**Background**

We sell air-driven components from a catalogue to builders of small handling and assembly machines. They push, lift and place small grippers over short strokes, and want the actuator to guide the tool without a separate slide. We need a compact double-acting dual rod pneumatic cylinder. Our works cuts, grinds and presses metal, and assembles. Suppliers cover castings, profiles, sheet work, plastics, rubber, heat treatment, plating, bearings and seals.

**Goals**

- Stroke 15 mm; the user can take at least 4 mm off it with a spanner.
- Working push of 481 N at 0.7 MPa, counted as 70% of theoretical thrust.
- Payload 3 kg at the tool face; speed up to 600 mm/s.
- Unloaded, the tool face turns no more than 0.1° each way about the stroke.
- Five million double strokes without regreasing.
- Works cost up to €60 at 5,000 units a year.

**Constraints**

- Retracted at full stroke: at most 125 mm long, 90 mm wide and 34 mm high. Mass at most 0.75 kg.
- Filtered, unlubricated air; proof pressure 1.05 MPa; -10 to 60 °C. The host machine supplies the valve and flow controls.
- Mounting: two places 30 mm apart on the centreline, each taking an M6 cap screw from above, head sunk, or an M8 screw from below. Each side also has four M5 threads on a 30 x 13 mm rectangle.
- Rc 1/8 ports on both sides, so that hoses can come from either.
- Tool face: two M6 threads 60 mm apart. Its upper and lower edges: two M5 threads each, 60 mm apart.
- Optional magnetic position switches fit undercut slots with a 5 mm mouth, 6.3 mm wide inside.

**Design reasoning**

**Thrust in a flat body**

A working push of 481 N at 70% means 687 N of theoretical thrust, so at 0.7 MPa I need 982 mm² of piston. One round piston would be 35.4 mm across, which is already more than the 34 mm height limit before it has any wall. Two pistons of 25 mm give the same area side by side. If each drives its own rod, the two rods that guide the tool also do the pushing. On the return the 12 mm rods leave 756 mm², or 529 N.

The covers sit in seats of 26 mm, slightly larger than the bores. A body 30 mm high leaves 2.0 mm over them. The pitch follows from the mounting screws, which must pass between the seats: 35 mm leaves 1.1 mm of wall on each side of a 6.8 mm hole. Side walls for the port threads bring the width to 80 mm.

The body is aluminium 6063-T6. Its finished volume is about 113 cm³, which in steel would weigh 0.89 kg and break the mass limit alone. The €60 aim and 5,000 a year point to an extrusion with both bores and both switch slots already in it. Milling those from solid would waste metal and machine time on every unit. The extrusion is sawn, bored, drilled, tapped, honed and hard anodised. The coat closes a bore by 0.025 mm, so bores and seats are cut 0.035 mm over nominal.

**Keeping the tool straight**

Over a 35 mm pitch, 0.1° is 0.061 mm of play across each guide. A plain bush with an ordinary H7/f7 running fit can take 0.052 mm of that, and its seating adds more. I choose bought linear ball bushings, 12 x 21 x 30 mm, which also run easily in unlubricated air. The rods are bearing steel, hardened where the balls run, ground and chromed to 12 g6.

Each bushing sits in a long turned aluminium cover, behind the rod seal and so out of the dirt. The cover measures 25.980 to 25.995 mm in its 26 H7 seat. Average play is 0.023 mm there. A loose bushing would add about 0.014 mm, and loose parts together could pass 0.061 mm, so each bushing is glued into its cover. With 0.010 mm allowed at the rod the average is 0.033 mm, or 0.054°.

A second bushing on each rod would steady it further, but adds 30 mm to a length of 120 mm and breaks the 125 mm limit. It also costs money. I let the piston be the second support. Extended, half the payload, 15 N, hangs 67 mm ahead of the bushing's middle, and the piston holds it from 37 mm behind. The piston carries 15 x 67 / 37 = 27 N and the bushing 42 N, against roughly 400 N for a bushing of this size. On 2.9 mm of land that is 0.4 MPa, with no wear ring.

**Air to both bores**

One cross hole of 3.5 mm at each end joins the ports and both bores. At 600 mm/s it carries 982 x 600 / 9.6, about 61 m/s of air. At 0.7 MPa and 9.5 kg/m³ each entry or turn costs roughly 9.5 x 61² / 2 Pa, or 0.018 MPa; whether 600 mm/s is reached is to be tested. The front hole lies in the 26 mm seat, where the piston seal passes free during assembly. A 20° cone then squeezes the seal into the bore. Between its rest positions the seal stays between 60 and 78.3 mm from the front. A hard stop on the pad carries it on to 80.2 mm, and the rear hole begins at 81.75 mm, so it crosses no hole.

Retaining rings hold all four covers. Bolted end caps would need more tapped holes and screws. At proof pressure a rear cover pushes with 1.05 x 531 = 557 N on the roughly 42 mm² of groove shoulder that the open ring covers, or 13 MPa.

**Two rods, one plate**

Two rods fixed rigidly to one plate would fight any error in pitch or length. Rod B therefore stands in a shallow seat with 0.1 mm of freedom and is drawn in by an M6 cap screw. Two flats on its nose lie in a channel along the plate's back, so it can't turn under the 5 N m. Rod A slides through a 12 mm hole and is locked last by an M8 set screw, with both pistons on their bumpers. At 7 N m the screw presses with about 6.4 kN. Friction of 0.14 on two faces holds 1.8 kN against 344 N of thrust. The screw bears on a milled flat, which keeps its burr off the fit.

The plate is a second extrusion, 12 x 78 x 28 mm, within the body's outline.

**Stopping at both ends**

The adjuster is an M6 bolt in the front face, with a lock nut and a polyurethane pad in its head. On the rods' plane it would leave 1.5 mm of wall to each seat. Raised 9 mm, it has 3.7 mm, and the pad meets the plate's solid upper lip. The offset costs 529 x 9 = 4.8 N m at the end of retraction, shared by the rods. With the payload and the bolt five turns out, each rod then bends under 3.2 N m, or 19 MPa. Over the 47 mm from bushing to piston that presses each piston sideways with about 70 N, or 1.0 MPa on its lands.

Extension ends on polyurethane rings in acetal holders. The force runs through holder, bushing shell, cover and retaining ring into the body. The small plastic parts are moulded and the bolt is cold headed; 5,000 to 10,000 a year carries those tools.

I estimate that rings 3 mm high, or a pad 1.6 mm proud of the bolt's head, would absorb 0.27 J. With 0.26 kg of moving parts, 3 kg arrives with 0.26 J at 400 mm/s, but with 0.59 J at 600 mm/s. Pressed in by the same share of its height, a taller piece takes more energy in proportion. The rings are therefore 7 mm high, for 0.27 x 7 / 3 = 0.63 J, and the pad stands 3.8 mm proud, for 0.27 x 3.8 / 1.6 = 0.64 J. The pad gives by half of that height, 1.9 mm, and the pistons run on as far. The body therefore leaves 4 mm between them and the head covers, of which 2.1 mm remains.

**Getting it together**

Each piston is two turned pieces that trap a ring magnet for the switches. The rod's tail is riveted into the rear one, with a small O-ring between them. The loaded cover slides over the rod's nose, where 30° lead-ins and ramps protect lip and balls. Each unit then goes into the body from the front, followed by its ring. Head covers follow from the rear, then the stop bolt, the plate and its screws, plugs for the two ports on the unused side, and the label.

Seals are nitrile. Bores, rods and seals are greased as they go in, but the bushings only inside: their shells are wiped clean and glued into dry covers, and the glue sets before the rod goes in. For service, the plate and front rings come off and each rod unit draws out forwards; the piston seal stretches over its land without opening the rivet. There is no cable, and hoses end at the ports.

**Check against the brief**

- Stroke 15 mm: met. Adjustment: met, 5 mm in five turns with 9.8 mm of bolt still in the thread. Nothing stops a user turning further, so the bolt still needs an end stop, or the instructions a five-turn limit.
- Push: met, 687 N theoretical and 481 N at 70%.
- Payload and speed: not shown, and to be tested. 3 kg at 600 mm/s brings 0.59 J, against an estimated 0.63 J for the bumpers and 0.64 J for the stop pad. Both figures are scaled from the 0.27 J, which is itself an estimate, and little is spare. Neither counts the air's push during the stop, on the pad up to 529 x 1.9 = 1.0 J more. Before release that must be worked out with the flow controls' back pressure; if it isn't held off, the stops need larger pieces or a shock absorber.
- Twist: to be tested on every unit. The average is 0.054°, but the loosest cover fit alone is 0.041 mm. With the bushings glued and at most 0.017 mm at the rod, the worst is 0.041 + 0.017 = 0.058 mm, or 0.095°. A worn bushing takes its cover with it. Only 0.003 mm is spare, and a thin coat closes a seat by less than 0.025 mm, so the seats are still to be gauged after anodising.
- Five million double strokes: to be tested. That is 150 km on a short track, and the bare piston lands are the first thing I'd inspect.
- Size: met, 120 x 80 x 30.1 mm with the label, against 125 x 90 x 34 mm.
- Mass: met. Adding up the pieces gives about 715 g, against 750 g.
- Proof pressure: to be tested. Hoop stress over the seats is about 1.05 x 26 / (2 x 2.0) = 7 MPa, but the wall beside the M8 threads is only 0.8 mm and the port floors are 0.7 mm.
- Temperature: to be tested with these seals and this grease.
- Mounting, ports, tool threads and switch slots: met. Two holes 30 mm apart take M6 or M8, each side has four M5 on 30 x 13 mm and two Rc 1/8, the plate's M6 and M5 are 60 mm apart, and the slots measure 5 and 6.3 mm. Whether the magnets trip the switches is to be tested.
- Works cost: not costed. Suppliers' prices and our own machine and assembly times must be added up against the €60 before release. The extrusions, the single bushing per rod and the retaining rings serve it.

With the air vented the slide is free, so the machine must hold an upright load. It must also guard the 15 mm gap behind the plate.

design.py (build123d, millimetres) builds the pieces and their assembly, and ends with product, the parts list, where each made piece names the folder of its shop programs. Its other words: bodies: what moves as one, the first standing still; joins: how the copies of a body hold; joints: a tree, each at 0 in the pose drawn; after: joints that move first; holds_by: the pair that keeps a setting, or hand, or load; flexible: thin and springy; stops: copies that meet at the end of a range; cables: drawn only; order: each copy with the way it comes from, and how far; show: about six seconds of the product at work; stands: false if it is held, hung or bolted down; mounted: what a wall, door or bench holds; set: formed after fitting; carries: the load of its use; yearly: how many are made in a year; spec: the ratings, loads, sizes and flows of such a product; drives: what moves each axis; tools: tool points with their payload; tolerances: datums, sizes and fits that matter, by piece.

FILE: design.py
"""Dual rod pneumatic cylinder: two bores of 25, stroke 15, ball bushings."""
from math import pi, radians, tan

from build123d import *


# Cylinder
BORE, STROKE, ROD, ROD_PITCH = 25, 15, 12, 35
GAP = 15  # plate to housing, retracted
ADJUST = 5  # the stop bolt takes this much off the stroke
EDGE = 0.3  # broken edges
LEAD_IN = 0.5  # radial size of the chamfers that seals and balls pass
LEAD_ANGLE = 30
LEAD_L = LEAD_IN / tan(radians(LEAD_ANGLE))
DRILL_POINT = 140

# Threads: major diameter, pitch, tap drill
M5, M6, M8 = (5, 0.8, 4.2), (6, 1, 5), (8, 1.25, 6.8)
RC_1_8 = (9.728, 0.907, 8.4)  # ISO 7-1 Rc 1/8: it tapers 1 in 16 from its gauge plane at the face, and is drawn plain
THREAD_MOUTH, TIP_EDGE = 0.1, 0.6  # chamfers of inside and outside threads
M5_DEPTH, M5_DRILLED = 7.5, 9

# Housing
BODY_L, BODY_W, BODY_H, BODY_R = 78 + STROKE, 80, 30, 0.8  # leaves 4 behind the pistons, which run on by 1.9 as the stop pad gives
AXIS_Z = BODY_H / 2
ROD_A_Y, ROD_B_Y = ROD_YS = (ROD_PITCH / 2, -ROD_PITCH / 2)
SLOT_PITCH, SLOT_MOUTH, SLOT_R = 64, 5, 0.4
SLOT_W, SLOT_DEPTH, SLOT_LIP = 6.3, 5.2, 1
MOUNT_XS, SIDE_ROWS = (30, 60), 13
CBORE, CBORE_DEPTH, CBORE_EDGE = 11, 6.3, 0.5  # for ISO 4762 M6
BASE_THREAD_DEPTH = 12  # M8 from below
PORT_XS = (46, BODY_L - 9)  # retract, extend
PORT_DEPTH, PORT_TAP_LEAD, PORT_DRILLED = 6.5, 0.9, 8.8  # the full thread (JIS B 0203 asks 6.2), its run-out and the hole
PORT_TAPPED = PORT_DEPTH + PORT_TAP_LEAD
AIRWAY, AIRWAY_XS = 3.5, (PORT_XS[0] - 2.2, PORT_XS[1] - 0.5)  # join the ports and both bores where no seal is squeezed
SEAT = 26  # seats of the covers; the piston seal passes through free
ANODISE = 0.025  # half of the coat grows outward, so a bore closes by this much
BORE_CUT, SEAT_CUT = (size + ANODISE + 0.01 for size in (BORE, SEAT))  # 25 H8 and 26 H7 once coated
RING_GROOVE, RING_GROOVE_W, RING_MARGIN = 27.2, 1.3, 1.8  # DIN 472 for a bore of 26
MOUTH, SEAL_ANGLE = 27, 20  # lead-ins at the seats' mouths and from the front seat into the bore
RAMP_D, RAMP_ANGLE = 26.9, 14  # leads the O-ring, 26.6 outside, from the ring groove back into the seat
RAMP_AT = RING_MARGIN + RING_GROOVE_W
END_PLAY = 0.2  # behind each cover, so that its retaining ring always snaps in
STOP_Z = AXIS_Z + 9
STOP_DEPTH, STOP_DRILLED = 17, 20

# Bought rings, seals and bushings
RING_T, RING_BACK, RING_TIP, RING_LUG, RING_EYE, RING_OPEN = 1.2, 2.8, 1.6, 3.8, 2, 25  # DIN 472 26 x 1.2
ORING_ID, ORING_CORD, ORING_GROOVE, ORING_GROOVE_W = 23, 1.5, 23.6, 2  # on the covers
TAIL, TAIL_CORD, TAIL_GLAND, TAIL_GLAND_L = 7, 1.5, 9.3, 2  # rod tail and its O-ring
BUSH_D, BUSH_L = 21, 30  # LM12, a push fit in its seat, and glued there
BUSH_GROOVE, BUSH_GROOVE_W, BUSH_GROOVE_SPAN, BUSH_CAGE = 20, 1.3, 23, 17.5
ROD_SEAL_D, ROD_SEAL_W, ROD_SEAL_HEEL, ROD_SEAL_LIP = 16, 3.6, 2, 0.8
PISTON_SEAL_ID, PISTON_SEAL_W = 18, 2.8
SQUEEZE = 0.25  # of each sealing face of rod seal and piston seal, which are named by their fitted diameters
MAGNET_D, MAGNET_ID, MAGNET_T = 24, 16, 4

# Rod cover
COVER_X = RING_MARGIN + RING_T
COVER_D, COVER_HOLE = SEAT - 0.01, ROD + 0.4
COVER_ORING_AT, GLAND_AT, GLAND_W, BUSH_AT = 2.5, 1.5, 4.3, 7  # from its front face
SKIRT_L = 2  # behind the bushing
COVER_L = BUSH_AT + BUSH_L + SKIRT_L

# Bumper holder and bumper
SPIGOT_D, SPIGOT_L = BUSH_D - 0.2, 2.5  # a slip fit, longer than the skirt so that it always bears on the bushing
HOLDER_X = COVER_X + BUSH_AT + BUSH_L + SPIGOT_L
HOLDER_WALL, HOLDER_HOLE, MOULD_R = 2.5, 13, 0.4
POCKET_AT, COLLAR_D, COLLAR_L = 1.5, 21, 2
LUGS, LUG_D, LUG_W, LUG_T = 4, SEAT - 0.2, 4, 1.2  # the air passes between them
LUG_CLOCK = 180 / LUGS  # from the gate, which is cut off flush on the collar between two lugs, clear of the seat
POCKET_D, BEAD, BEAD_AT = 18.4, 0.3, 1  # the bumper's foot snaps behind the bead
BUMPER_D, BUMPER_ID, BUMPER_T = 17.5, 13, 7
BUMPER_X = HOLDER_X + POCKET_AT
FRONT_SEAT_L = BUMPER_X + COLLAR_L + END_PLAY

# Pistons
PISTON_X = BUMPER_X + BUMPER_T + STROKE
PISTON_A_D, PISTON_A_L, PISTON_B_D, PISTON_B_L = BORE - 0.1, 11, BORE - 0.4, 3
HUB_D, HUB_L = MAGNET_ID - 0.2, MAGNET_T + 0.2
SEAL_GROOVE_AT, SEAL_GROOVE_W = 6, 3.3
FLARE_L = 2
FLARE_D = TAIL + 2 * FLARE_L * tan(radians(LEAD_ANGLE))
TAIL_L = PISTON_A_L + PISTON_B_L
PISTON_A_X = PISTON_X + PISTON_B_L

# Head cover
HEAD_X = BODY_L - COVER_X
HEAD_D = SEAT - 0.1
HEAD_L, HEAD_RIM_L, HEAD_ORING_AT = 6, 4.8, 2  # the O-ring lies between the ramp and the airway
HEAD_CUP, HEAD_WALL, HEAD_R = 20, 1.2, 0.4
HEAD_NOSE = HEAD_CUP + 2 * HEAD_WALL
REAR_SEAT_L = COVER_X + HEAD_RIM_L + END_PLAY

# End plate
PLATE_T, PLATE_W, PLATE_H, PLATE_R = 12, 78, 28, 0.5
PLATE_X = -GAP - PLATE_T
CHANNEL_W, CHANNEL_DEPTH, CHANNEL_R = 10.4, 2, 0.4
TOOL_PITCH = 60
TOOL_YS = (-TOOL_PITCH / 2, TOOL_PITCH / 2)
ROD_PILOT, ROD_PILOT_DEPTH, CAP_HOLE = ROD + 0.1, 1.2, 6.6  # rod B settles to the bores' pitch before it is screwed tight
ROD_SEAT_L, ROD_SEAT_R, ROD_SEAT_DEPTH = 14, 3.5, 3  # as wide as the channel, whose walls keep rod B from turning

# Rods
ROD_GROUND = ROD - 0.04  # 12 g6 with its chrome
TAIL_D = TAIL - 0.03
ROD_A_INSET = 0.3
ROD_A_L = PISTON_X - PLATE_X - ROD_A_INSET
ROD_B_L = PISTON_X + GAP + ROD_SEAT_DEPTH
HARD_FROM, HARD_TO = COVER_X - PISTON_X, -3  # the balls' track, from the shoulder; nose and tail stay soft
FLAT_Z, FLAT_W = 4, 6  # rod A's flat under the set screw, with room to level the pistons
FLAT_AT = PLATE_T / 2 - ROD_A_INSET
KEY_AF, KEY_L = CHANNEL_W - 0.2, 2  # two flats on rod B's nose
ROD_THREAD_DEPTH, ROD_DRILLED = 14.5, 16.5
CENTRE_D, CENTRE_DEPTH = 3, 1.5

# Stop bolt and pad
HEX_AF, HEX_L, NUT_T, HEX_CLOCK = 10, 4, 5.2, -6
STOP_SHANK, STOP_RUNOUT = 22, 1.5
PAD_D, PAD_PROUD, PAD_R = 7.8, 3.8, 0.5  # polyurethane of 95 Shore A, like the bumpers
PAD_SUNK, BARB_D, BARB_FROM, BARB_TO = 2, 8.5, 0.6, 1.3  # the pad's barb, from its foot
UNDERCUT_LIP, UNDERCUT_W = 0.6, 1.3  # in the bolt's head, for the barb
STOP_X = -GAP + PAD_PROUD + HEX_L

# Screws, plugs and label
CAP_L, CAP_HEAD, CAP_HEAD_L, CAP_KEY, CAP_SOCKET = 14, 10, 6, 5, 3.3  # ISO 4762 M6
SET_L, SET_POINT, SET_KEY, SET_MOUTH, SET_SOCKET = 8, 5.5, 4, 4.8, 3  # ISO 4026 M8
PLUG_FACE, PLUG_KEY, PLUG_MOUTH = 8.4, 5, 6.1
PLUG_L, PLUG_SOCKET = 5, 3
LABEL_X, LABEL_L, LABEL_W, LABEL_T, LABEL_R = 9, 16, 27, 0.1, 1

UP = (Align.CENTER, Align.CENTER, Align.MIN)


def half_section(points):
    """Half the section of a round piece, from its (diameter, z) corners."""
    with BuildSketch(Plane.XZ) as section:
        with BuildLine():
            Polyline([(d / 2, z) for d, z in points], close=True)
        make_face()
    return section.sketch


def band(inner, outer, start, width):
    """Half the section of a plain ring or groove."""
    return half_section([(inner, start), (outer, start), (outer, start + width), (inner, start + width)])


def hexagon(across_flats, z):
    with BuildSketch(Plane.XY.offset(z)) as outline:
        RegularPolygon(across_flats / 2, 6, major_radius=False)
    return outline.sketch


def hexagon_crown(height):
    """What the 30 degree chamfers leave of an M6 hexagon."""
    wide = HEX_AF + 2
    drop = tan(radians(30))
    return half_section([(0, 0), (HEX_AF - EDGE, 0), (wide - EDGE, drop), (wide - EDGE, height - drop), (HEX_AF - EDGE, height), (0, height)])


def rim(part, d, z):
    """The round edge of diameter d at height z."""
    return min(part.edges().filter_by(GeomType.CIRCLE), key=lambda e: abs(2 * e.radius - d) + abs(e.arc_center.Z - z))


def point_length(d, angle=DRILL_POINT):
    return d / 2 / tan(radians(angle / 2))


def cone_length(large, small, angle):
    """Of a cone between two diameters, at this angle to its axis."""
    return (large - small) / 2 / tan(radians(angle))


def tapped_hole(thread, depth, drilled, angle=DRILL_POINT):
    """A countersunk tapped hole, from z = 0 down."""
    major, _, drill = thread
    with BuildPart() as hole:
        revolve(half_section([(0, 0), (major + 2 * THREAD_MOUTH, 0), (major, -THREAD_MOUTH), (major, -depth), (drill, -depth),
                              (drill, -drilled), (0, -drilled - point_length(drill, angle))]), Axis.Z)
    return hole.part


def flat_hole(d, depth, edge=EDGE):
    """A flat-bottomed hole with a chamfered mouth, from z = 0 down."""
    with BuildPart() as hole:
        revolve(half_section([(0, 0), (d + 2 * edge, 0), (d, -edge), (d, -depth), (0, -depth)]), Axis.Z)
    return hole.part


def cover_seat(depth, cone=0):
    """A cover's seat from z = 0 down: lead-in, ring groove, ramp, and a shoulder or a cone of that length into the bore."""
    mouth, ramp = cone_length(MOUTH, SEAT_CUT, SEAL_ANGLE), cone_length(RAMP_D, SEAT_CUT, RAMP_ANGLE)
    with BuildPart() as seat:
        revolve(half_section([(0, 0), (MOUTH, 0), (SEAT_CUT, -mouth), (SEAT_CUT, -RAMP_AT), (RAMP_D, -RAMP_AT), (SEAT_CUT, -RAMP_AT - ramp),
                              (SEAT_CUT, -depth), (BORE_CUT, -depth - cone), (0, -depth - cone)]), Axis.Z)
        revolve(band(0, RING_GROOVE, -RAMP_AT, RING_GROOVE_W), Axis.Z)
    return seat.part


def housing_section(bore=BORE_CUT):
    """The extruded section: two bores and two undercut switch grooves."""
    undercut = (SLOT_W - SLOT_MOUTH) / 2
    flank = [(SLOT_MOUTH / 2, 0), (SLOT_MOUTH / 2, -SLOT_LIP), (SLOT_W / 2, -SLOT_LIP - undercut), (SLOT_W / 2, -SLOT_DEPTH)]
    with BuildSketch(Plane.YZ) as section:
        with Locations((0, AXIS_Z)):
            RectangleRounded(BODY_W, BODY_H, BODY_R)
        with Locations((-SLOT_PITCH / 2, BODY_H), (SLOT_PITCH / 2, BODY_H)):
            Polygon(*[(-y, z) for y, z in flank], *reversed(flank), align=None, mode=Mode.SUBTRACT)
        fillet([v for v in section.vertices() if abs(abs(v.X) - SLOT_PITCH / 2) < SLOT_MOUTH], SLOT_R)
        with Locations([(y, AXIS_Z) for y in ROD_YS]):
            Circle(bore / 2, mode=Mode.SUBTRACT)
    return section.sketch


def make_housing():
    with BuildPart() as housing:
        extrude(housing_section(), BODY_L)
        # Cover seats at both ends
        with Locations([Plane((0, y, AXIS_Z), z_dir=(-1, 0, 0)) for y in ROD_YS]):
            add(cover_seat(FRONT_SEAT_L, cone_length(SEAT, BORE, SEAL_ANGLE)), mode=Mode.SUBTRACT)
        with Locations([Plane((BODY_L, y, AXIS_Z), z_dir=(1, 0, 0)) for y in ROD_YS]):
            add(cover_seat(REAR_SEAT_L), mode=Mode.SUBTRACT)
        # Thread of the stop bolt
        with Locations(Plane((0, 0, STOP_Z), z_dir=(-1, 0, 0))):
            add(tapped_hole(M6, STOP_DEPTH, STOP_DRILLED), mode=Mode.SUBTRACT)
        # Mounting holes: counterbored for M6 from above, tapped M8 from below
        with Locations([(x, 0, BODY_H) for x in MOUNT_XS]):
            add(flat_hole(CBORE, CBORE_DEPTH, CBORE_EDGE), mode=Mode.SUBTRACT)
        with Locations([(x, 0, BODY_H - CBORE_DEPTH) for x in MOUNT_XS]):
            add(flat_hole(M8[2], BODY_H), mode=Mode.SUBTRACT)
        with Locations([Plane((x, 0, 0), z_dir=(0, 0, -1)) for x in MOUNT_XS]):
            add(tapped_hole(M8, BASE_THREAD_DEPTH, BODY_H), mode=Mode.SUBTRACT)
        # Each side: four M5 and two Rc 1/8 ports
        for side in (-1, 1):
            y, out = side * BODY_W / 2, (0, side, 0)
            with Locations([Plane((x, y, AXIS_Z + row * SIDE_ROWS / 2), z_dir=out) for x in MOUNT_XS for row in (-1, 1)]):
                add(tapped_hole(M5, M5_DEPTH, M5_DRILLED), mode=Mode.SUBTRACT)
            with Locations([Plane((x, y, AXIS_Z), z_dir=out) for x in PORT_XS]):
                add(tapped_hole(RC_1_8, PORT_TAPPED, PORT_DRILLED, 180), mode=Mode.SUBTRACT)
        with Locations([(x, 0, AXIS_Z) for x in AIRWAY_XS]):
            Cylinder(AIRWAY / 2, BODY_W, rotation=(90, 0, 0), mode=Mode.SUBTRACT)
    return housing.part


def plate_section():
    """The extruded section of the plate, with the channel in its back."""
    with BuildSketch(Plane.XZ) as section:
        with Locations((PLATE_T / 2, 0)):
            RectangleRounded(PLATE_T, PLATE_H, PLATE_R)
        with Locations((PLATE_T, 0)):
            Rectangle(2 * CHANNEL_DEPTH, CHANNEL_W, mode=Mode.SUBTRACT)
        fillet([v for v in section.vertices() if abs(v.Y) < CHANNEL_W], CHANNEL_R)
    return section.sketch


def make_end_plate():
    """The origin is the middle of the tool face."""
    with BuildPart() as plate:
        extrude(plate_section(), PLATE_W / 2, both=True)
        # Rod A passes through; rod B is keyed in a seat and screwed from the front
        with Locations(Plane((PLATE_T, ROD_A_Y, 0), z_dir=(1, 0, 0)), Plane((0, ROD_A_Y, 0), z_dir=(-1, 0, 0))):
            add(flat_hole(ROD, PLATE_T), mode=Mode.SUBTRACT)
        with Locations(Plane((PLATE_T, ROD_B_Y, 0), z_dir=(1, 0, 0))):
            add(flat_hole(ROD_PILOT, ROD_PILOT_DEPTH), mode=Mode.SUBTRACT)
        with BuildSketch(Plane.YZ.offset(PLATE_T)):
            with Locations((ROD_B_Y, 0)):
                RectangleRounded(ROD_SEAT_L, CHANNEL_W, ROD_SEAT_R)
        extrude(amount=-ROD_SEAT_DEPTH, mode=Mode.SUBTRACT)
        with Locations(Plane((0, ROD_B_Y, 0), z_dir=(-1, 0, 0))):
            add(flat_hole(CBORE, CBORE_DEPTH), mode=Mode.SUBTRACT)
            Hole(CAP_HOLE / 2)
        # Tool threads: two M6 through the face
        with Locations([Plane((x, y, 0), z_dir=(out, 0, 0)) for x, out in ((0, -1), (PLATE_T, 1)) for y in TOOL_YS]):
            add(flat_hole(M6[0], PLATE_T, THREAD_MOUTH), mode=Mode.SUBTRACT)
        # Two M5 in each long edge, and the set screw's thread over rod A
        with Locations([Plane((PLATE_T / 2, y, out * PLATE_H / 2), z_dir=(0, 0, out)) for y in TOOL_YS for out in (-1, 1)]):
            add(tapped_hole(M5, M5_DEPTH, M5_DRILLED), mode=Mode.SUBTRACT)
        with Locations((PLATE_T / 2, ROD_A_Y, PLATE_H / 2)):
            add(flat_hole(M8[0], PLATE_H / 2, THREAD_MOUTH), mode=Mode.SUBTRACT)
    return plate.part


def rod_section(length, tail=TAIL_L, flare=FLARE_D):
    """A rod from its nose at z = -length over the piston shoulder at z = 0 to the riveted tail."""
    return half_section([(0, -length), (ROD_GROUND - 2 * LEAD_IN, -length), (ROD_GROUND, LEAD_L - length), (ROD_GROUND, 0), (TAIL_D, 0),
                         (TAIL_D, tail - FLARE_L), (flare, tail), (CENTRE_D, tail), (0, tail - CENTRE_DEPTH)])


def ramped_flat(height, start, end, side=1):
    """The cut for a flat on a rod's +x or -x side, with a ramp at each end for the seal's lip and the balls."""
    run = cone_length(ROD, 2 * height, LEAD_ANGLE)
    return half_section([(side * ROD, start - run), (side * 2 * height, start), (side * 2 * height, end), (side * ROD, end + run)])


def make_rod_a(tail=TAIL_L, flare=FLARE_D):
    with BuildPart() as rod:
        revolve(rod_section(ROD_A_L, tail, flare), Axis.Z)
        middle = FLAT_AT - ROD_A_L
        extrude(ramped_flat(FLAT_Z, middle - FLAT_W / 2, middle + FLAT_W / 2), ROD, both=True, mode=Mode.SUBTRACT)
    return rod.part


def make_rod_b(tail=TAIL_L, flare=FLARE_D):
    with BuildPart() as rod:
        revolve(rod_section(ROD_B_L, tail, flare), Axis.Z)
        with Locations(Plane((0, 0, -ROD_B_L), z_dir=(0, 0, -1))):
            add(tapped_hole(M6, ROD_THREAD_DEPTH, ROD_DRILLED), mode=Mode.SUBTRACT)
        for side in (-1, 1):
            extrude(ramped_flat(KEY_AF / 2, -ROD_B_L, KEY_L - ROD_B_L, side), ROD, both=True, mode=Mode.SUBTRACT)
    return rod.part


def make_piston_a():
    """Carries the magnet on its hub, the O-ring in it and the seal in its groove; the rod is riveted into its countersink."""
    with BuildPart() as piston:
        Cylinder(HUB_D / 2, HUB_L, align=UP)
        with Locations((0, 0, HUB_L)):
            Cylinder(PISTON_A_D / 2, PISTON_A_L - HUB_L, align=UP)
        with Locations((0, 0, PISTON_A_L)):
            CounterSinkHole(TAIL / 2, FLARE_D / 2, counter_sink_angle=2 * LEAD_ANGLE)
        Cylinder(TAIL_GLAND / 2, TAIL_GLAND_L, align=UP, mode=Mode.SUBTRACT)
        rims = piston.edges().filter_by(GeomType.CIRCLE)
        chamfer(rims.group_by(Axis.Z)[0] + rims.group_by(SortBy.RADIUS)[-1], EDGE)
        revolve(band(PISTON_SEAL_ID, BORE, SEAL_GROOVE_AT, SEAL_GROOVE_W), Axis.Z, mode=Mode.SUBTRACT)
    return piston.part


def make_piston_b():
    """Lies on the rod's shoulder, shuts in the magnet and the small O-ring, and meets the bumper."""
    with BuildPart() as piston:
        Cylinder(PISTON_B_D / 2, PISTON_B_L, align=UP)
        Hole(TAIL / 2)
        chamfer(piston.edges().filter_by(GeomType.CIRCLE), EDGE)
    return piston.part


def make_rod_cover():
    """A sleeve with the rod seal in front and the ball bushing behind it."""
    with BuildPart() as cover:
        Cylinder(COVER_D / 2, COVER_L, align=UP)
        with Locations((0, 0, COVER_L)):
            CounterBoreHole(COVER_HOLE / 2, BUSH_D / 2, COVER_L - BUSH_AT)
        rims = cover.edges().filter_by(GeomType.CIRCLE).group_by(Axis.Z)
        chamfer(rims[0] + rims[-1], EDGE)
        revolve(band(ROD, ROD_SEAL_D, GLAND_AT, GLAND_W), Axis.Z, mode=Mode.SUBTRACT)
        revolve(band(ORING_GROOVE, SEAT, COVER_ORING_AT, ORING_GROOVE_W), Axis.Z, mode=Mode.SUBTRACT)
    return cover.part


def make_bumper_holder():
    """Its spigot, below z = 0, centres in the rod cover and bears on the bushing; its lugs are trapped by the cone into the bore."""
    top, web, lip = POCKET_AT + COLLAR_L, POCKET_AT - HOLDER_WALL, POCKET_D - 2 * BEAD
    with BuildPart() as holder:
        with BuildSketch(Plane.XY.offset(top)):
            with PolarLocations(LUG_D / 2, LUGS, LUG_CLOCK):
                Rectangle(LUG_D - (POCKET_D + COLLAR_D) / 2, LUG_W)
            Circle(LUG_D / 2, mode=Mode.INTERSECT)
        extrude(amount=-LUG_T)
        revolve(half_section([(HOLDER_HOLE, web), (BUSH_CAGE, web), (BUSH_CAGE, -SPIGOT_L), (SPIGOT_D, -SPIGOT_L), (SPIGOT_D, 0), (COLLAR_D, top),
                              (lip + 2 * EDGE, top), (lip, top - EDGE), (lip, POCKET_AT + BEAD_AT + BEAD), (POCKET_D, POCKET_AT + BEAD_AT),
                              (POCKET_D, POCKET_AT), (HOLDER_HOLE, POCKET_AT)]), Axis.Z)
        chamfer(rim(holder, SPIGOT_D, -SPIGOT_L), EDGE)
        fillet([rim(holder, BUSH_CAGE, web), rim(holder, POCKET_D, POCKET_AT)], MOULD_R)
    return holder.part


def make_bumper():
    step = (POCKET_D - BUMPER_D) / 2
    with BuildPart() as bumper:
        revolve(half_section([(BUMPER_ID, 0), (POCKET_D, 0), (POCKET_D, BEAD_AT), (BUMPER_D, BEAD_AT + step), (BUMPER_D, BUMPER_T),
                              (BUMPER_ID, BUMPER_T)]), Axis.Z)
        fillet([rim(bumper, POCKET_D, 0), rim(bumper, BUMPER_D, BUMPER_T), rim(bumper, BUMPER_ID, BUMPER_T)], MOULD_R)
    return bumper.part


def make_head_cover():
    """A shallow cup whose rim lies on the retaining ring at z = 0; the air passes round its nose."""
    with BuildPart() as cover:
        Cylinder(HEAD_D / 2, HEAD_RIM_L, align=UP)
        chamfer(cover.edges().filter_by(GeomType.CIRCLE).sort_by(Axis.Z)[-1], EDGE)
        Cylinder(HEAD_NOSE / 2, HEAD_L, align=UP)
        chamfer(rim(cover, HEAD_NOSE, HEAD_L), EDGE)
        Cylinder(HEAD_CUP / 2, HEAD_L - HEAD_WALL, align=UP, mode=Mode.SUBTRACT)
        fillet(rim(cover, HEAD_CUP, HEAD_L - HEAD_WALL), HEAD_R)
        revolve(band(ORING_GROOVE, SEAT, HEAD_ORING_AT, ORING_GROOVE_W), Axis.Z, mode=Mode.SUBTRACT)
    return cover.part


def make_stop_bolt():
    with BuildPart() as bolt:
        extrude(hexagon(HEX_AF, 0), HEX_L)
        revolve(hexagon_crown(HEX_L), Axis.Z, mode=Mode.INTERSECT)
        with Locations((0, 0, -STOP_SHANK)):
            Cylinder(M6[0] / 2, STOP_SHANK, align=UP)
        chamfer(bolt.edges().sort_by(Axis.Z)[0], TIP_EDGE)
        with Locations((0, 0, HEX_L)):
            add(flat_hole(PAD_D, PAD_SUNK), mode=Mode.SUBTRACT)  # the pad bulges into the chamfer
        revolve(band(0, BARB_D, HEX_L - UNDERCUT_LIP - UNDERCUT_W, UNDERCUT_W), Axis.Z, mode=Mode.SUBTRACT)
    return bolt.part


def make_stop_pad():
    with BuildPart() as pad:
        top = PAD_SUNK + PAD_PROUD
        revolve(half_section([(0, 0), (PAD_D - EDGE, 0), (BARB_D, BARB_FROM), (BARB_D, BARB_TO), (PAD_D, BARB_TO), (PAD_D, top), (0, top)]), Axis.Z)
        fillet(rim(pad, PAD_D, top), PAD_R)
    return pad.part


def make_label():
    with BuildPart() as label:
        with BuildSketch():
            RectangleRounded(LABEL_L, LABEL_W, LABEL_R)
        extrude(amount=LABEL_T)
    return label.part


def make_ball_bushing():
    with BuildPart() as bushing:
        revolve(band(ROD, BUSH_D, 0, BUSH_L), Axis.Z)
        chamfer(bushing.edges().filter_by(GeomType.CIRCLE).group_by(SortBy.RADIUS)[-1], EDGE)
        for start in ((BUSH_L - BUSH_GROOVE_SPAN) / 2, (BUSH_L + BUSH_GROOVE_SPAN) / 2 - BUSH_GROOVE_W):
            revolve(band(BUSH_GROOVE, BUSH_D, start, BUSH_GROOVE_W), Axis.Z, mode=Mode.SUBTRACT)
        for start in (0, BUSH_L - EDGE):
            revolve(band(ROD, BUSH_CAGE, start, EDGE), Axis.Z, mode=Mode.SUBTRACT)
    return bushing.part


def make_rod_seal():
    """A U-ring, drawn free; its lips point to +z, toward the pressure."""
    inner, outer, crest = ROD - 2 * SQUEEZE, ROD_SEAL_D + 2 * SQUEEZE, ROD_SEAL_W - LEAD_IN
    with BuildPart() as seal:
        revolve(half_section([(ROD, 0), (ROD_SEAL_D, 0), (ROD_SEAL_D, ROD_SEAL_HEEL), (outer, crest), (ROD_SEAL_D, ROD_SEAL_W),
                              (outer - 2 * ROD_SEAL_LIP, ROD_SEAL_W), ((inner + outer) / 2, ROD_SEAL_HEEL),
                              (inner + 2 * ROD_SEAL_LIP, ROD_SEAL_W), (ROD, ROD_SEAL_W), (inner, crest), (ROD, ROD_SEAL_HEEL)]), Axis.Z)
    return seal.part


def make_piston_seal():
    """A double-acting seal of oval section, drawn free."""
    with BuildPart() as seal:
        with BuildSketch(Plane.XZ):
            with Locations(((BORE + PISTON_SEAL_ID) / 4, 0)):
                SlotOverall((BORE - PISTON_SEAL_ID) / 2 + 2 * SQUEEZE, PISTON_SEAL_W)
        revolve(axis=Axis.Z)
    return seal.part


def make_o_ring(bore, cord):
    with BuildPart() as ring:
        Torus((bore + cord) / 2, cord / 2)
    return ring.part


def make_magnet():
    with BuildPart() as magnet:
        Cylinder(MAGNET_D / 2, MAGNET_T, align=UP)
        Hole(MAGNET_ID / 2)
    return magnet.part


def make_retaining_ring():
    """DIN 472, as it lies in its groove, with the gap toward +x."""
    eyes = RING_GROOVE / 2 - RING_LUG / 2 - EDGE
    with BuildPart() as ring:
        with BuildSketch():
            Circle(RING_GROOVE / 2)
            with Locations(((RING_BACK - RING_TIP) / 2, 0)):
                Circle((RING_GROOVE - RING_BACK - RING_TIP) / 2, mode=Mode.SUBTRACT)
            spread = SEAT * tan(radians(RING_OPEN))
            Polygon((0, 0), (SEAT, -spread), (SEAT, spread), align=None, mode=Mode.SUBTRACT)
            with PolarLocations(eyes, 2, -RING_OPEN, 2 * RING_OPEN, endpoint=True):
                Circle(RING_LUG / 2)
                Circle(RING_EYE / 2, mode=Mode.SUBTRACT)
        extrude(amount=RING_T)
    return ring.part


def make_lock_nut():
    with BuildPart() as nut:
        extrude(hexagon(HEX_AF, 0), NUT_T)
        revolve(hexagon_crown(NUT_T), Axis.Z, mode=Mode.INTERSECT)
        Hole(M6[0] / 2)
    return nut.part


def make_cap_screw():
    with BuildPart() as screw:
        Cylinder(CAP_HEAD / 2, CAP_HEAD_L, align=UP)
        with Locations((0, 0, -CAP_L)):
            Cylinder(M6[0] / 2, CAP_L, align=UP)
        rims = screw.edges().filter_by(GeomType.CIRCLE).sort_by(Axis.Z)
        chamfer([rims[0], rims[-1]], TIP_EDGE)
        extrude(hexagon(CAP_KEY, CAP_HEAD_L), -CAP_SOCKET, mode=Mode.SUBTRACT)
    return screw.part


def make_set_screw():
    with BuildPart() as screw:
        with Locations((0, 0, -SET_L)):
            Cylinder(M8[0] / 2, SET_L, align=UP)
        chamfer(screw.edges().sort_by(Axis.Z)[0], (M8[0] - SET_POINT) / 2)
        chamfer(screw.edges().sort_by(Axis.Z)[-1], TIP_EDGE)
        extrude(hexagon(SET_KEY, 0), -SET_SOCKET, mode=Mode.SUBTRACT)
        revolve(half_section([(0, 0), (SET_MOUTH, 0), (0, -point_length(SET_MOUTH, 90))]), Axis.Z, mode=Mode.SUBTRACT)
    return screw.part


def make_port_plug():
    """Short R 1/8 socket plug, from its face at z = 0 down."""
    with BuildPart() as plug:
        with Locations((0, 0, -PLUG_L)):
            Cylinder(RC_1_8[0] / 2, PLUG_L, align=UP)  # it tapers 1 in 16 like its port, with the gauge plane 4 from its tip
        chamfer(plug.edges().filter_by(GeomType.CIRCLE), (RC_1_8[0] - PLUG_FACE) / 2)
        extrude(hexagon(PLUG_KEY, 0), -PLUG_SOCKET, mode=Mode.SUBTRACT)
        for d, z, angle in ((PLUG_MOUTH, 0, 90), (PLUG_KEY - EDGE, -PLUG_SOCKET, DRILL_POINT)):
            revolve(half_section([(0, z), (d, z), (0, z - point_length(d, angle))]), Axis.Z, mode=Mode.SUBTRACT)
    return plug.part


def rearward(x, y, z=AXIS_Z, clock=0):
    """Lays a piece's z axis along the rods, pointing to the rear."""
    return Location((x, y, z), (0, 90, clock))


def forward(x, y, z=AXIS_Z, clock=0):
    """Lays a piece's z axis along the rods, pointing to the plate."""
    return Location((x, y, z), (0, -90, clock))


if __name__ == "__main__":
    piston_a, piston_b, magnet, piston_seal = make_piston_a(), make_piston_b(), make_magnet(), make_piston_seal()
    rod_cover, bushing, rod_seal = make_rod_cover(), make_ball_bushing(), make_rod_seal()
    holder, bumper, head_cover, retaining_ring = make_bumper_holder(), make_bumper(), make_head_cover(), make_retaining_ring()
    cover_o_ring, piston_o_ring = make_o_ring(ORING_ID, ORING_CORD), make_o_ring(TAIL, TAIL_CORD)
    assembly = Compound(children=[
        Location((0, 0, 0)) * make_housing(),  # Housing-1
        Location((PLATE_X, 0, AXIS_Z)) * make_end_plate(),  # End plate-1
        rearward(PISTON_X, ROD_A_Y, clock=180) * make_rod_a(),  # Rod A-1
        rearward(PISTON_X, ROD_B_Y) * make_rod_b(),  # Rod B-1
        *[rearward(PISTON_X, y) * piston_b for y in ROD_YS],  # Piston B
        *[rearward(PISTON_A_X, y) * piston_a for y in ROD_YS],  # Piston A
        *[rearward(PISTON_A_X, y) * magnet for y in ROD_YS],  # Magnet
        *[rearward(PISTON_A_X + SEAL_GROOVE_AT + SEAL_GROOVE_W / 2, y) * piston_seal for y in ROD_YS],  # Piston seal
        *[rearward(PISTON_A_X + TAIL_GLAND_L / 2, y) * piston_o_ring for y in ROD_YS],  # Piston O-ring
        *[rearward(COVER_X, y) * rod_cover for y in ROD_YS],  # Rod cover
        *[rearward(COVER_X + GLAND_AT, y) * rod_seal for y in ROD_YS],  # Rod seal
        *[rearward(COVER_X + BUSH_AT, y) * bushing for y in ROD_YS],  # Ball bushing
        *[rearward(HOLDER_X, y) * holder for y in ROD_YS],  # Bumper holder
        *[rearward(BUMPER_X, y) * bumper for y in ROD_YS],  # Bumper
        *[forward(HEAD_X, y) * head_cover for y in ROD_YS],  # Head cover
        *[rearward(COVER_X + COVER_ORING_AT + ORING_GROOVE_W / 2, y) * cover_o_ring for y in ROD_YS],  # Cover O-ring
        *[rearward(HEAD_X - HEAD_ORING_AT - ORING_GROOVE_W / 2, y) * cover_o_ring for y in ROD_YS],  # Cover O-ring
        *[rearward(x, y) * retaining_ring for x in (RING_MARGIN, HEAD_X) for y in ROD_YS],  # Retaining ring
        forward(STOP_X, 0, STOP_Z, HEX_CLOCK) * make_stop_bolt(),  # Stop bolt-1
        forward(STOP_X - HEX_L + PAD_SUNK, 0, STOP_Z) * make_stop_pad(),  # Stop pad-1
        forward(0, 0, STOP_Z, HEX_CLOCK) * make_lock_nut(),  # Lock nut-1
        forward(PLATE_X + CBORE_DEPTH, ROD_B_Y) * make_cap_screw(),  # Cap screw-1
        Location((PLATE_X + PLATE_T / 2, ROD_A_Y, AXIS_Z + FLAT_Z + SET_L)) * make_set_screw(),  # Set screw-1
        *[Location((x, -BODY_W / 2, AXIS_Z), (90, 0, 90)) * make_port_plug() for x in PORT_XS],  # Port plug
        Location((LABEL_X, 0, BODY_H)) * make_label(),  # Label-1
    ])

FRONT, REAR, ABOVE, NEAR = [-1, 0, 0], [1, 0, 0], [0, 0, 1], [0, -1, 0]
RODS = {1: "Rod A-1", 2: "Rod B-1"}
ADJUST_TURN = 360 * ADJUST / M6[1]
COVER_SKIN, COVER_RIM, BUSH_SEAT = [COVER_D / 2, 0, COVER_L / 2], [COVER_D / 2, 0, COVER_ORING_AT / 2], [BUSH_D / 2, 0, COVER_L / 2]
RATED_BAR, MOST_BAR, PROOF_BAR, PAYLOAD_KG = 5, 7, 10.5, 3


def thrust(bar):
    """Newtons of both pistons, outward."""
    return round(bar / 10 * 2 * pi * BORE ** 2 / 4)


def put(copies, way, travel):
    return {"put": copies, "from": way, "travel": travel}


def rod_unit(n):
    """A rod with its riveted piston and its loaded rod cover, built aside and pushed into its bore."""
    return [{"group": f"rod unit {n}", "steps": [
        {"put": [f"Piston A-{n}"]},
        put([f"Piston seal-{n}"], REAR, 10),  # stretched over the land
        put([f"Magnet-{n}"], FRONT, 10),
        put([f"Piston O-ring-{n}"], FRONT, 10),
        put([f"Piston B-{n}"], FRONT, 10),
        put([RODS[n]], FRONT, 20),
        {"group": f"cover {n}", "steps": [
            {"put": [f"Rod cover-{n}"]},
            put([f"Rod seal-{n}"], FRONT, 10),  # folded through the rod's hole
            put([f"Cover O-ring-{n}"], FRONT, 10),
            put([f"Ball bushing-{n}"], REAR, 40),  # retaining compound on its clean shell, wiped off where it comes out
            put([f"Bumper holder-{n}"], REAR, 10),
            put([f"Bumper-{n}"], REAR, 10)]},
        put([f"@cover {n}"], FRONT, 85)]},  # balls and lip ride up the nose's lead-in and the flats' ramps
        put([f"@rod unit {n}"], FRONT, 90)]  # the piston seal is first squeezed behind the airway


product = {
    "name": "Dual rod pneumatic cylinder, bore 25, stroke 15, ball bushings",
    "yearly": 5000,
    "pieces": {
        "Housing": {"folder": "housing", "material": "aluminium 6063-T6", "finish": "anodised aluminium",
                    "threads": [{"male": False, "d": M6[0], "pitch": M6[1], "from": [0, 0, STOP_Z], "to": [STOP_DEPTH, 0, STOP_Z]}]},
        "End plate": {"folder": "end_plate", "material": "aluminium 6063-T6", "finish": "anodised aluminium"},
        "Rod A": {"folder": "rod_a", "material": "bearing steel 100Cr6", "finish": "chrome", "set": True},
        "Rod B": {"folder": "rod_b", "material": "bearing steel 100Cr6", "finish": "chrome", "set": True},
        "Piston A": {"folder": "piston_a", "material": "aluminium 6061-T6", "finish": "aluminium"},
        "Piston B": {"folder": "piston_b", "material": "aluminium 6061-T6", "finish": "aluminium"},
        "Rod cover": {"folder": "rod_cover", "material": "aluminium 6061-T6", "finish": "anodised aluminium"},
        "Bumper holder": {"folder": "bumper_holder", "material": "acetal (POM)", "finish": "white plastic"},
        "Bumper": {"folder": "bumper", "material": "TPU", "finish": "#d9c27a plastic"},
        "Head cover": {"folder": "head_cover", "material": "free-cutting steel 11SMnPb30", "finish": "nickel"},
        "Stop bolt": {"folder": "stop_bolt", "material": "cold-heading steel C10C", "finish": "nickel",
                      "threads": [{"male": True, "d": M6[0], "pitch": M6[1], "from": [0, 0, -STOP_RUNOUT], "to": [0, 0, -STOP_SHANK]}]},
        "Stop pad": {"folder": "stop_pad", "material": "TPU", "finish": "#d9c27a plastic"},
        "Label": {"folder": "label", "material": "PET", "finish": "#c4c6c8 plastic"},
        "Ball bushing": {"bought": "linear ball bushing LM12, 12 x 21 x 30, greased", "material": "bearing steel 100Cr6", "finish": "steel", "grams": 31.5},
        "Magnet": {"bought": "bonded ferrite ring magnet 24 x 16 x 4, axial", "finish": "dark grey plastic", "grams": 3.6},
        "Piston seal": {"bought": "pneumatic piston seal 25 x 18 x 2.8, NBR", "material": "rubber NBR", "finish": "black rubber", "grams": 0.8},
        "Rod seal": {"bought": "pneumatic rod lip seal 12 x 16 x 3.6, NBR", "material": "rubber NBR", "finish": "black rubber", "grams": 0.4},
        "Cover O-ring": {"bought": f"ORING {ORING_ID}x{ORING_CORD}", "material": "rubber NBR"},
        "Piston O-ring": {"bought": f"ORING {TAIL}x{TAIL_CORD}", "material": "rubber NBR"},
        "Retaining ring": {"bought": "internal circlip DIN 472 26 x 1.2", "material": "spring steel", "finish": "nickel", "flexible": True, "grams": 1.6},
        "Lock nut": {"bought": "ISO4032 M6", "material": "cold-heading steel C10C", "finish": "nickel"},
        "Cap screw": {"bought": f"ISO4762 M6x{CAP_L}", "material": "alloy steel 42CrMo4", "finish": "nickel"},
        "Set screw": {"bought": f"ISO4026 M8x{SET_L}", "material": "alloy steel 42CrMo4", "finish": "nickel"},
        "Port plug": {"bought": "short hexagon socket taper plug R 1/8, with sealant", "material": "steel C45", "finish": "nickel", "grams": 2.2,
                      "threads": [{"male": True, "d": RC_1_8[0], "pitch": RC_1_8[1], "from": [0, 0, 0], "to": [0, 0, -PLUG_L]}]},
    },
    # The fits that set the plate's twist. The housing's band holds before anodising; the cover's two fits are masked
    "tolerances": {
        "Housing": {"features": [{"at": [COVER_X + COVER_L / 2, y, AXIS_Z], "size": "JS7"} for y in ROD_YS]},
        "Rod cover": {"datums": [[(BUSH_CAGE + BUSH_D) / 4, 0, BUSH_AT], COVER_SKIN],
                      "features": [*[{"at": at, "size": [-0.01, 0.005]} for at in (COVER_SKIN, COVER_RIM)], {"at": BUSH_SEAT, "size": [0, 0.015]}]},
    },
    "bodies": {
        "housing": ["Housing-1"],
        "slide": ["End plate-1", "Cap screw-1", "Set screw-1", *RODS.values(),
                  *[f"{piece}-{n}" for piece in ("Piston A", "Piston B", "Magnet", "Piston seal", "Piston O-ring") for n in RODS]],
        "stop bolt": ["Stop bolt-1", "Stop pad-1"],
        "lock nut": ["Lock nut-1"],
    },
    "joins": [
        *[[rod, f"Piston A-{n}", "stake"] for n, rod in RODS.items()],
        *[[f"Bumper-{n}", f"Bumper holder-{n}", "snap"] for n in RODS],
        *[[f"Ball bushing-{n}", f"Rod cover-{n}", "glue"] for n in RODS],  # takes the play out of the bushing's seat
        ["Stop pad-1", "Stop bolt-1", "snap"],
        ["Label-1", "Housing-1", "glue"],
        ["Cap screw-1", "Rod B-1", "glue"],  # removable thread locker
        ["Set screw-1", "End plate-1", "glue"],  # removable thread locker
    ],
    "joints": [
        {"name": "stroke", "type": "slide", "on": "housing", "moves": "slide", "at": [0, 0, AXIS_Z], "axis": FRONT, "range": [0, STROKE]},
        # Five turns is the rated setting; no stop ends it, and 9.8 of thread is still engaged there
        {"name": "stop setting", "type": "screw", "on": "housing", "moves": "stop bolt", "at": [0, 0, STOP_Z], "axis": FRONT, "pitch": M6[1],
         "range": [0, ADJUST_TURN], "after": {"stroke": STROKE, "lock": 90}, "holds_by": ["Lock nut-1", "Housing-1"]},
        # The nut is eased half a turn at most, to the thread's run-out, and run back to the housing at any setting.
        {"name": "lock", "type": "screw", "on": "stop bolt", "moves": "lock nut", "at": [0, 0, STOP_Z], "axis": FRONT, "pitch": M6[1],
         "range": [-ADJUST_TURN, 180], "after": {"stroke": STROKE, "stop setting": ADJUST_TURN}},
    ],
    "stops": [{"joint": "stroke", "at": 0, "between": ["End plate-1", "Stop pad-1"]},
              *[{"joint": "stroke", "at": STROKE, "between": [f"Piston B-{n}", f"Bumper-{n}"]} for n in RODS]],
    # Both pistons drive, and the figures are for pushing; they pull with 378 N rated and 529 N peak
    "drives": [{"joint": "stroke", "by": ["Housing-1", "Piston A-1"], "rated": thrust(RATED_BAR), "peak": thrust(MOST_BAR), "speed": 600, "brake": False}],
    # By estimate the bumpers take 0.63 J, and the pad 0.64 J in half of the height it stands proud: the full payload at 600 mm/s brings 0.59 J
    "tools": [{"on": "End plate-1", "at": [PLATE_X, 0, AXIS_Z], "payload_kg": PAYLOAD_KG}],
    # Supply: air at 0.05 to 0.7 MPa from the machine's five-port valve, which also vents it on a stop.
    # The open rear port extends and the open front port retracts. No switch is fitted, so there is no rail and no cable.
    # Vented, the slide is free: the machine holds an upright load, and guards the gap behind the plate.
    "cables": [],
    # Bores, seats, rods, seals, O-rings and the insides of the bushings are greased for life as they go in: lithium soap grease NLGI 2, fit for NBR.
    # The bushings' shells and their seats in the covers stay free of grease, for the glue.
    "order": [
        {"put": ["Housing-1"]},
        *rod_unit(1),
        *rod_unit(2),
        put(["Retaining ring-1", "Retaining ring-2"], FRONT, 35),
        *[step for n in RODS for step in (
            {"group": f"head {n}", "steps": [{"put": [f"Head cover-{n}"]}, put([f"Cover O-ring-{n + 2}"], FRONT, 10)]},
            put([f"@head {n}"], REAR, 15))],
        put(["Retaining ring-3", "Retaining ring-4"], REAR, 10),
        {"group": "stop", "steps": [{"put": ["Stop bolt-1"]}, put(["Stop pad-1"], FRONT, 10), put(["Lock nut-1"], REAR, 25)]},
        put(["@stop"], FRONT, 45),  # the stroke is set last of all, and the nut then tightened to 4 N m
        put(["End plate-1"], FRONT, 20),  # rod A's flat upward, rod B's flats in the channel
        put(["Cap screw-1"], FRONT, 25),  # 5 N m
        put(["Set screw-1"], ABOVE, 15),  # with both pistons on their bumpers; 7 N m presses 6.4 kN, half of what the plate's thread bears
        put(["Port plug-1", "Port plug-2"], NEAR, 10),  # hand tight 1 proud, then wrenched a turn on, to flush
        put(["Label-1"], ABOVE, 5),
    ],
    "show": [{"move": {"stroke": to}, "seconds": seconds} for seconds in (1.5, 1, 0.5) for to in (STROKE, 0)],
    "carries": [{"on": ["End plate-1"], "newtons": 10 * PAYLOAD_KG}],
    "stands": False,
    "mounted": ["Housing-1"],
    "spec": {
        "size": [BODY_L - PLATE_X, BODY_W, BODY_H],
        "grams": 715,
        # The ports are Rc 1/8, which has the diameter and pitch of G 1/8
        "mates": [["Housing-1", "G1/8"], ["Housing-1", "M5"], ["Housing-1", "M8"], ["End plate-1", "M5"], ["End plate-1", "M6"]],
        # The working load is 70% of the pistons' thrust.
        "work": [{"drive": "stroke", "by": "fluid", "out": "stroke", "travel": STROKE, "newtons": round(0.7 * thrust(MOST_BAR)), "rated": thrust(MOST_BAR)}],
        "loads": [{"in": "Housing-1", "bar": PROOF_BAR}, {"joint": "stroke", "newtons": thrust(MOST_BAR)}],
        "flows": [
            {"of": "air", "bar": MOST_BAR, "in": [PORT_XS[1], BODY_W / 2 - 1, AXIS_Z], "out": [PISTON_X + TAIL_L + 1, ROD_B_Y, AXIS_Z], "bore": 2},
            {"of": "air", "bar": MOST_BAR, "in": [PORT_XS[0], BODY_W / 2 - 1, AXIS_Z], "out": [PISTON_X - STROKE / 2, ROD_B_Y, AXIS_Z + (ROD + BORE) / 4], "bore": 2}],
    },
}
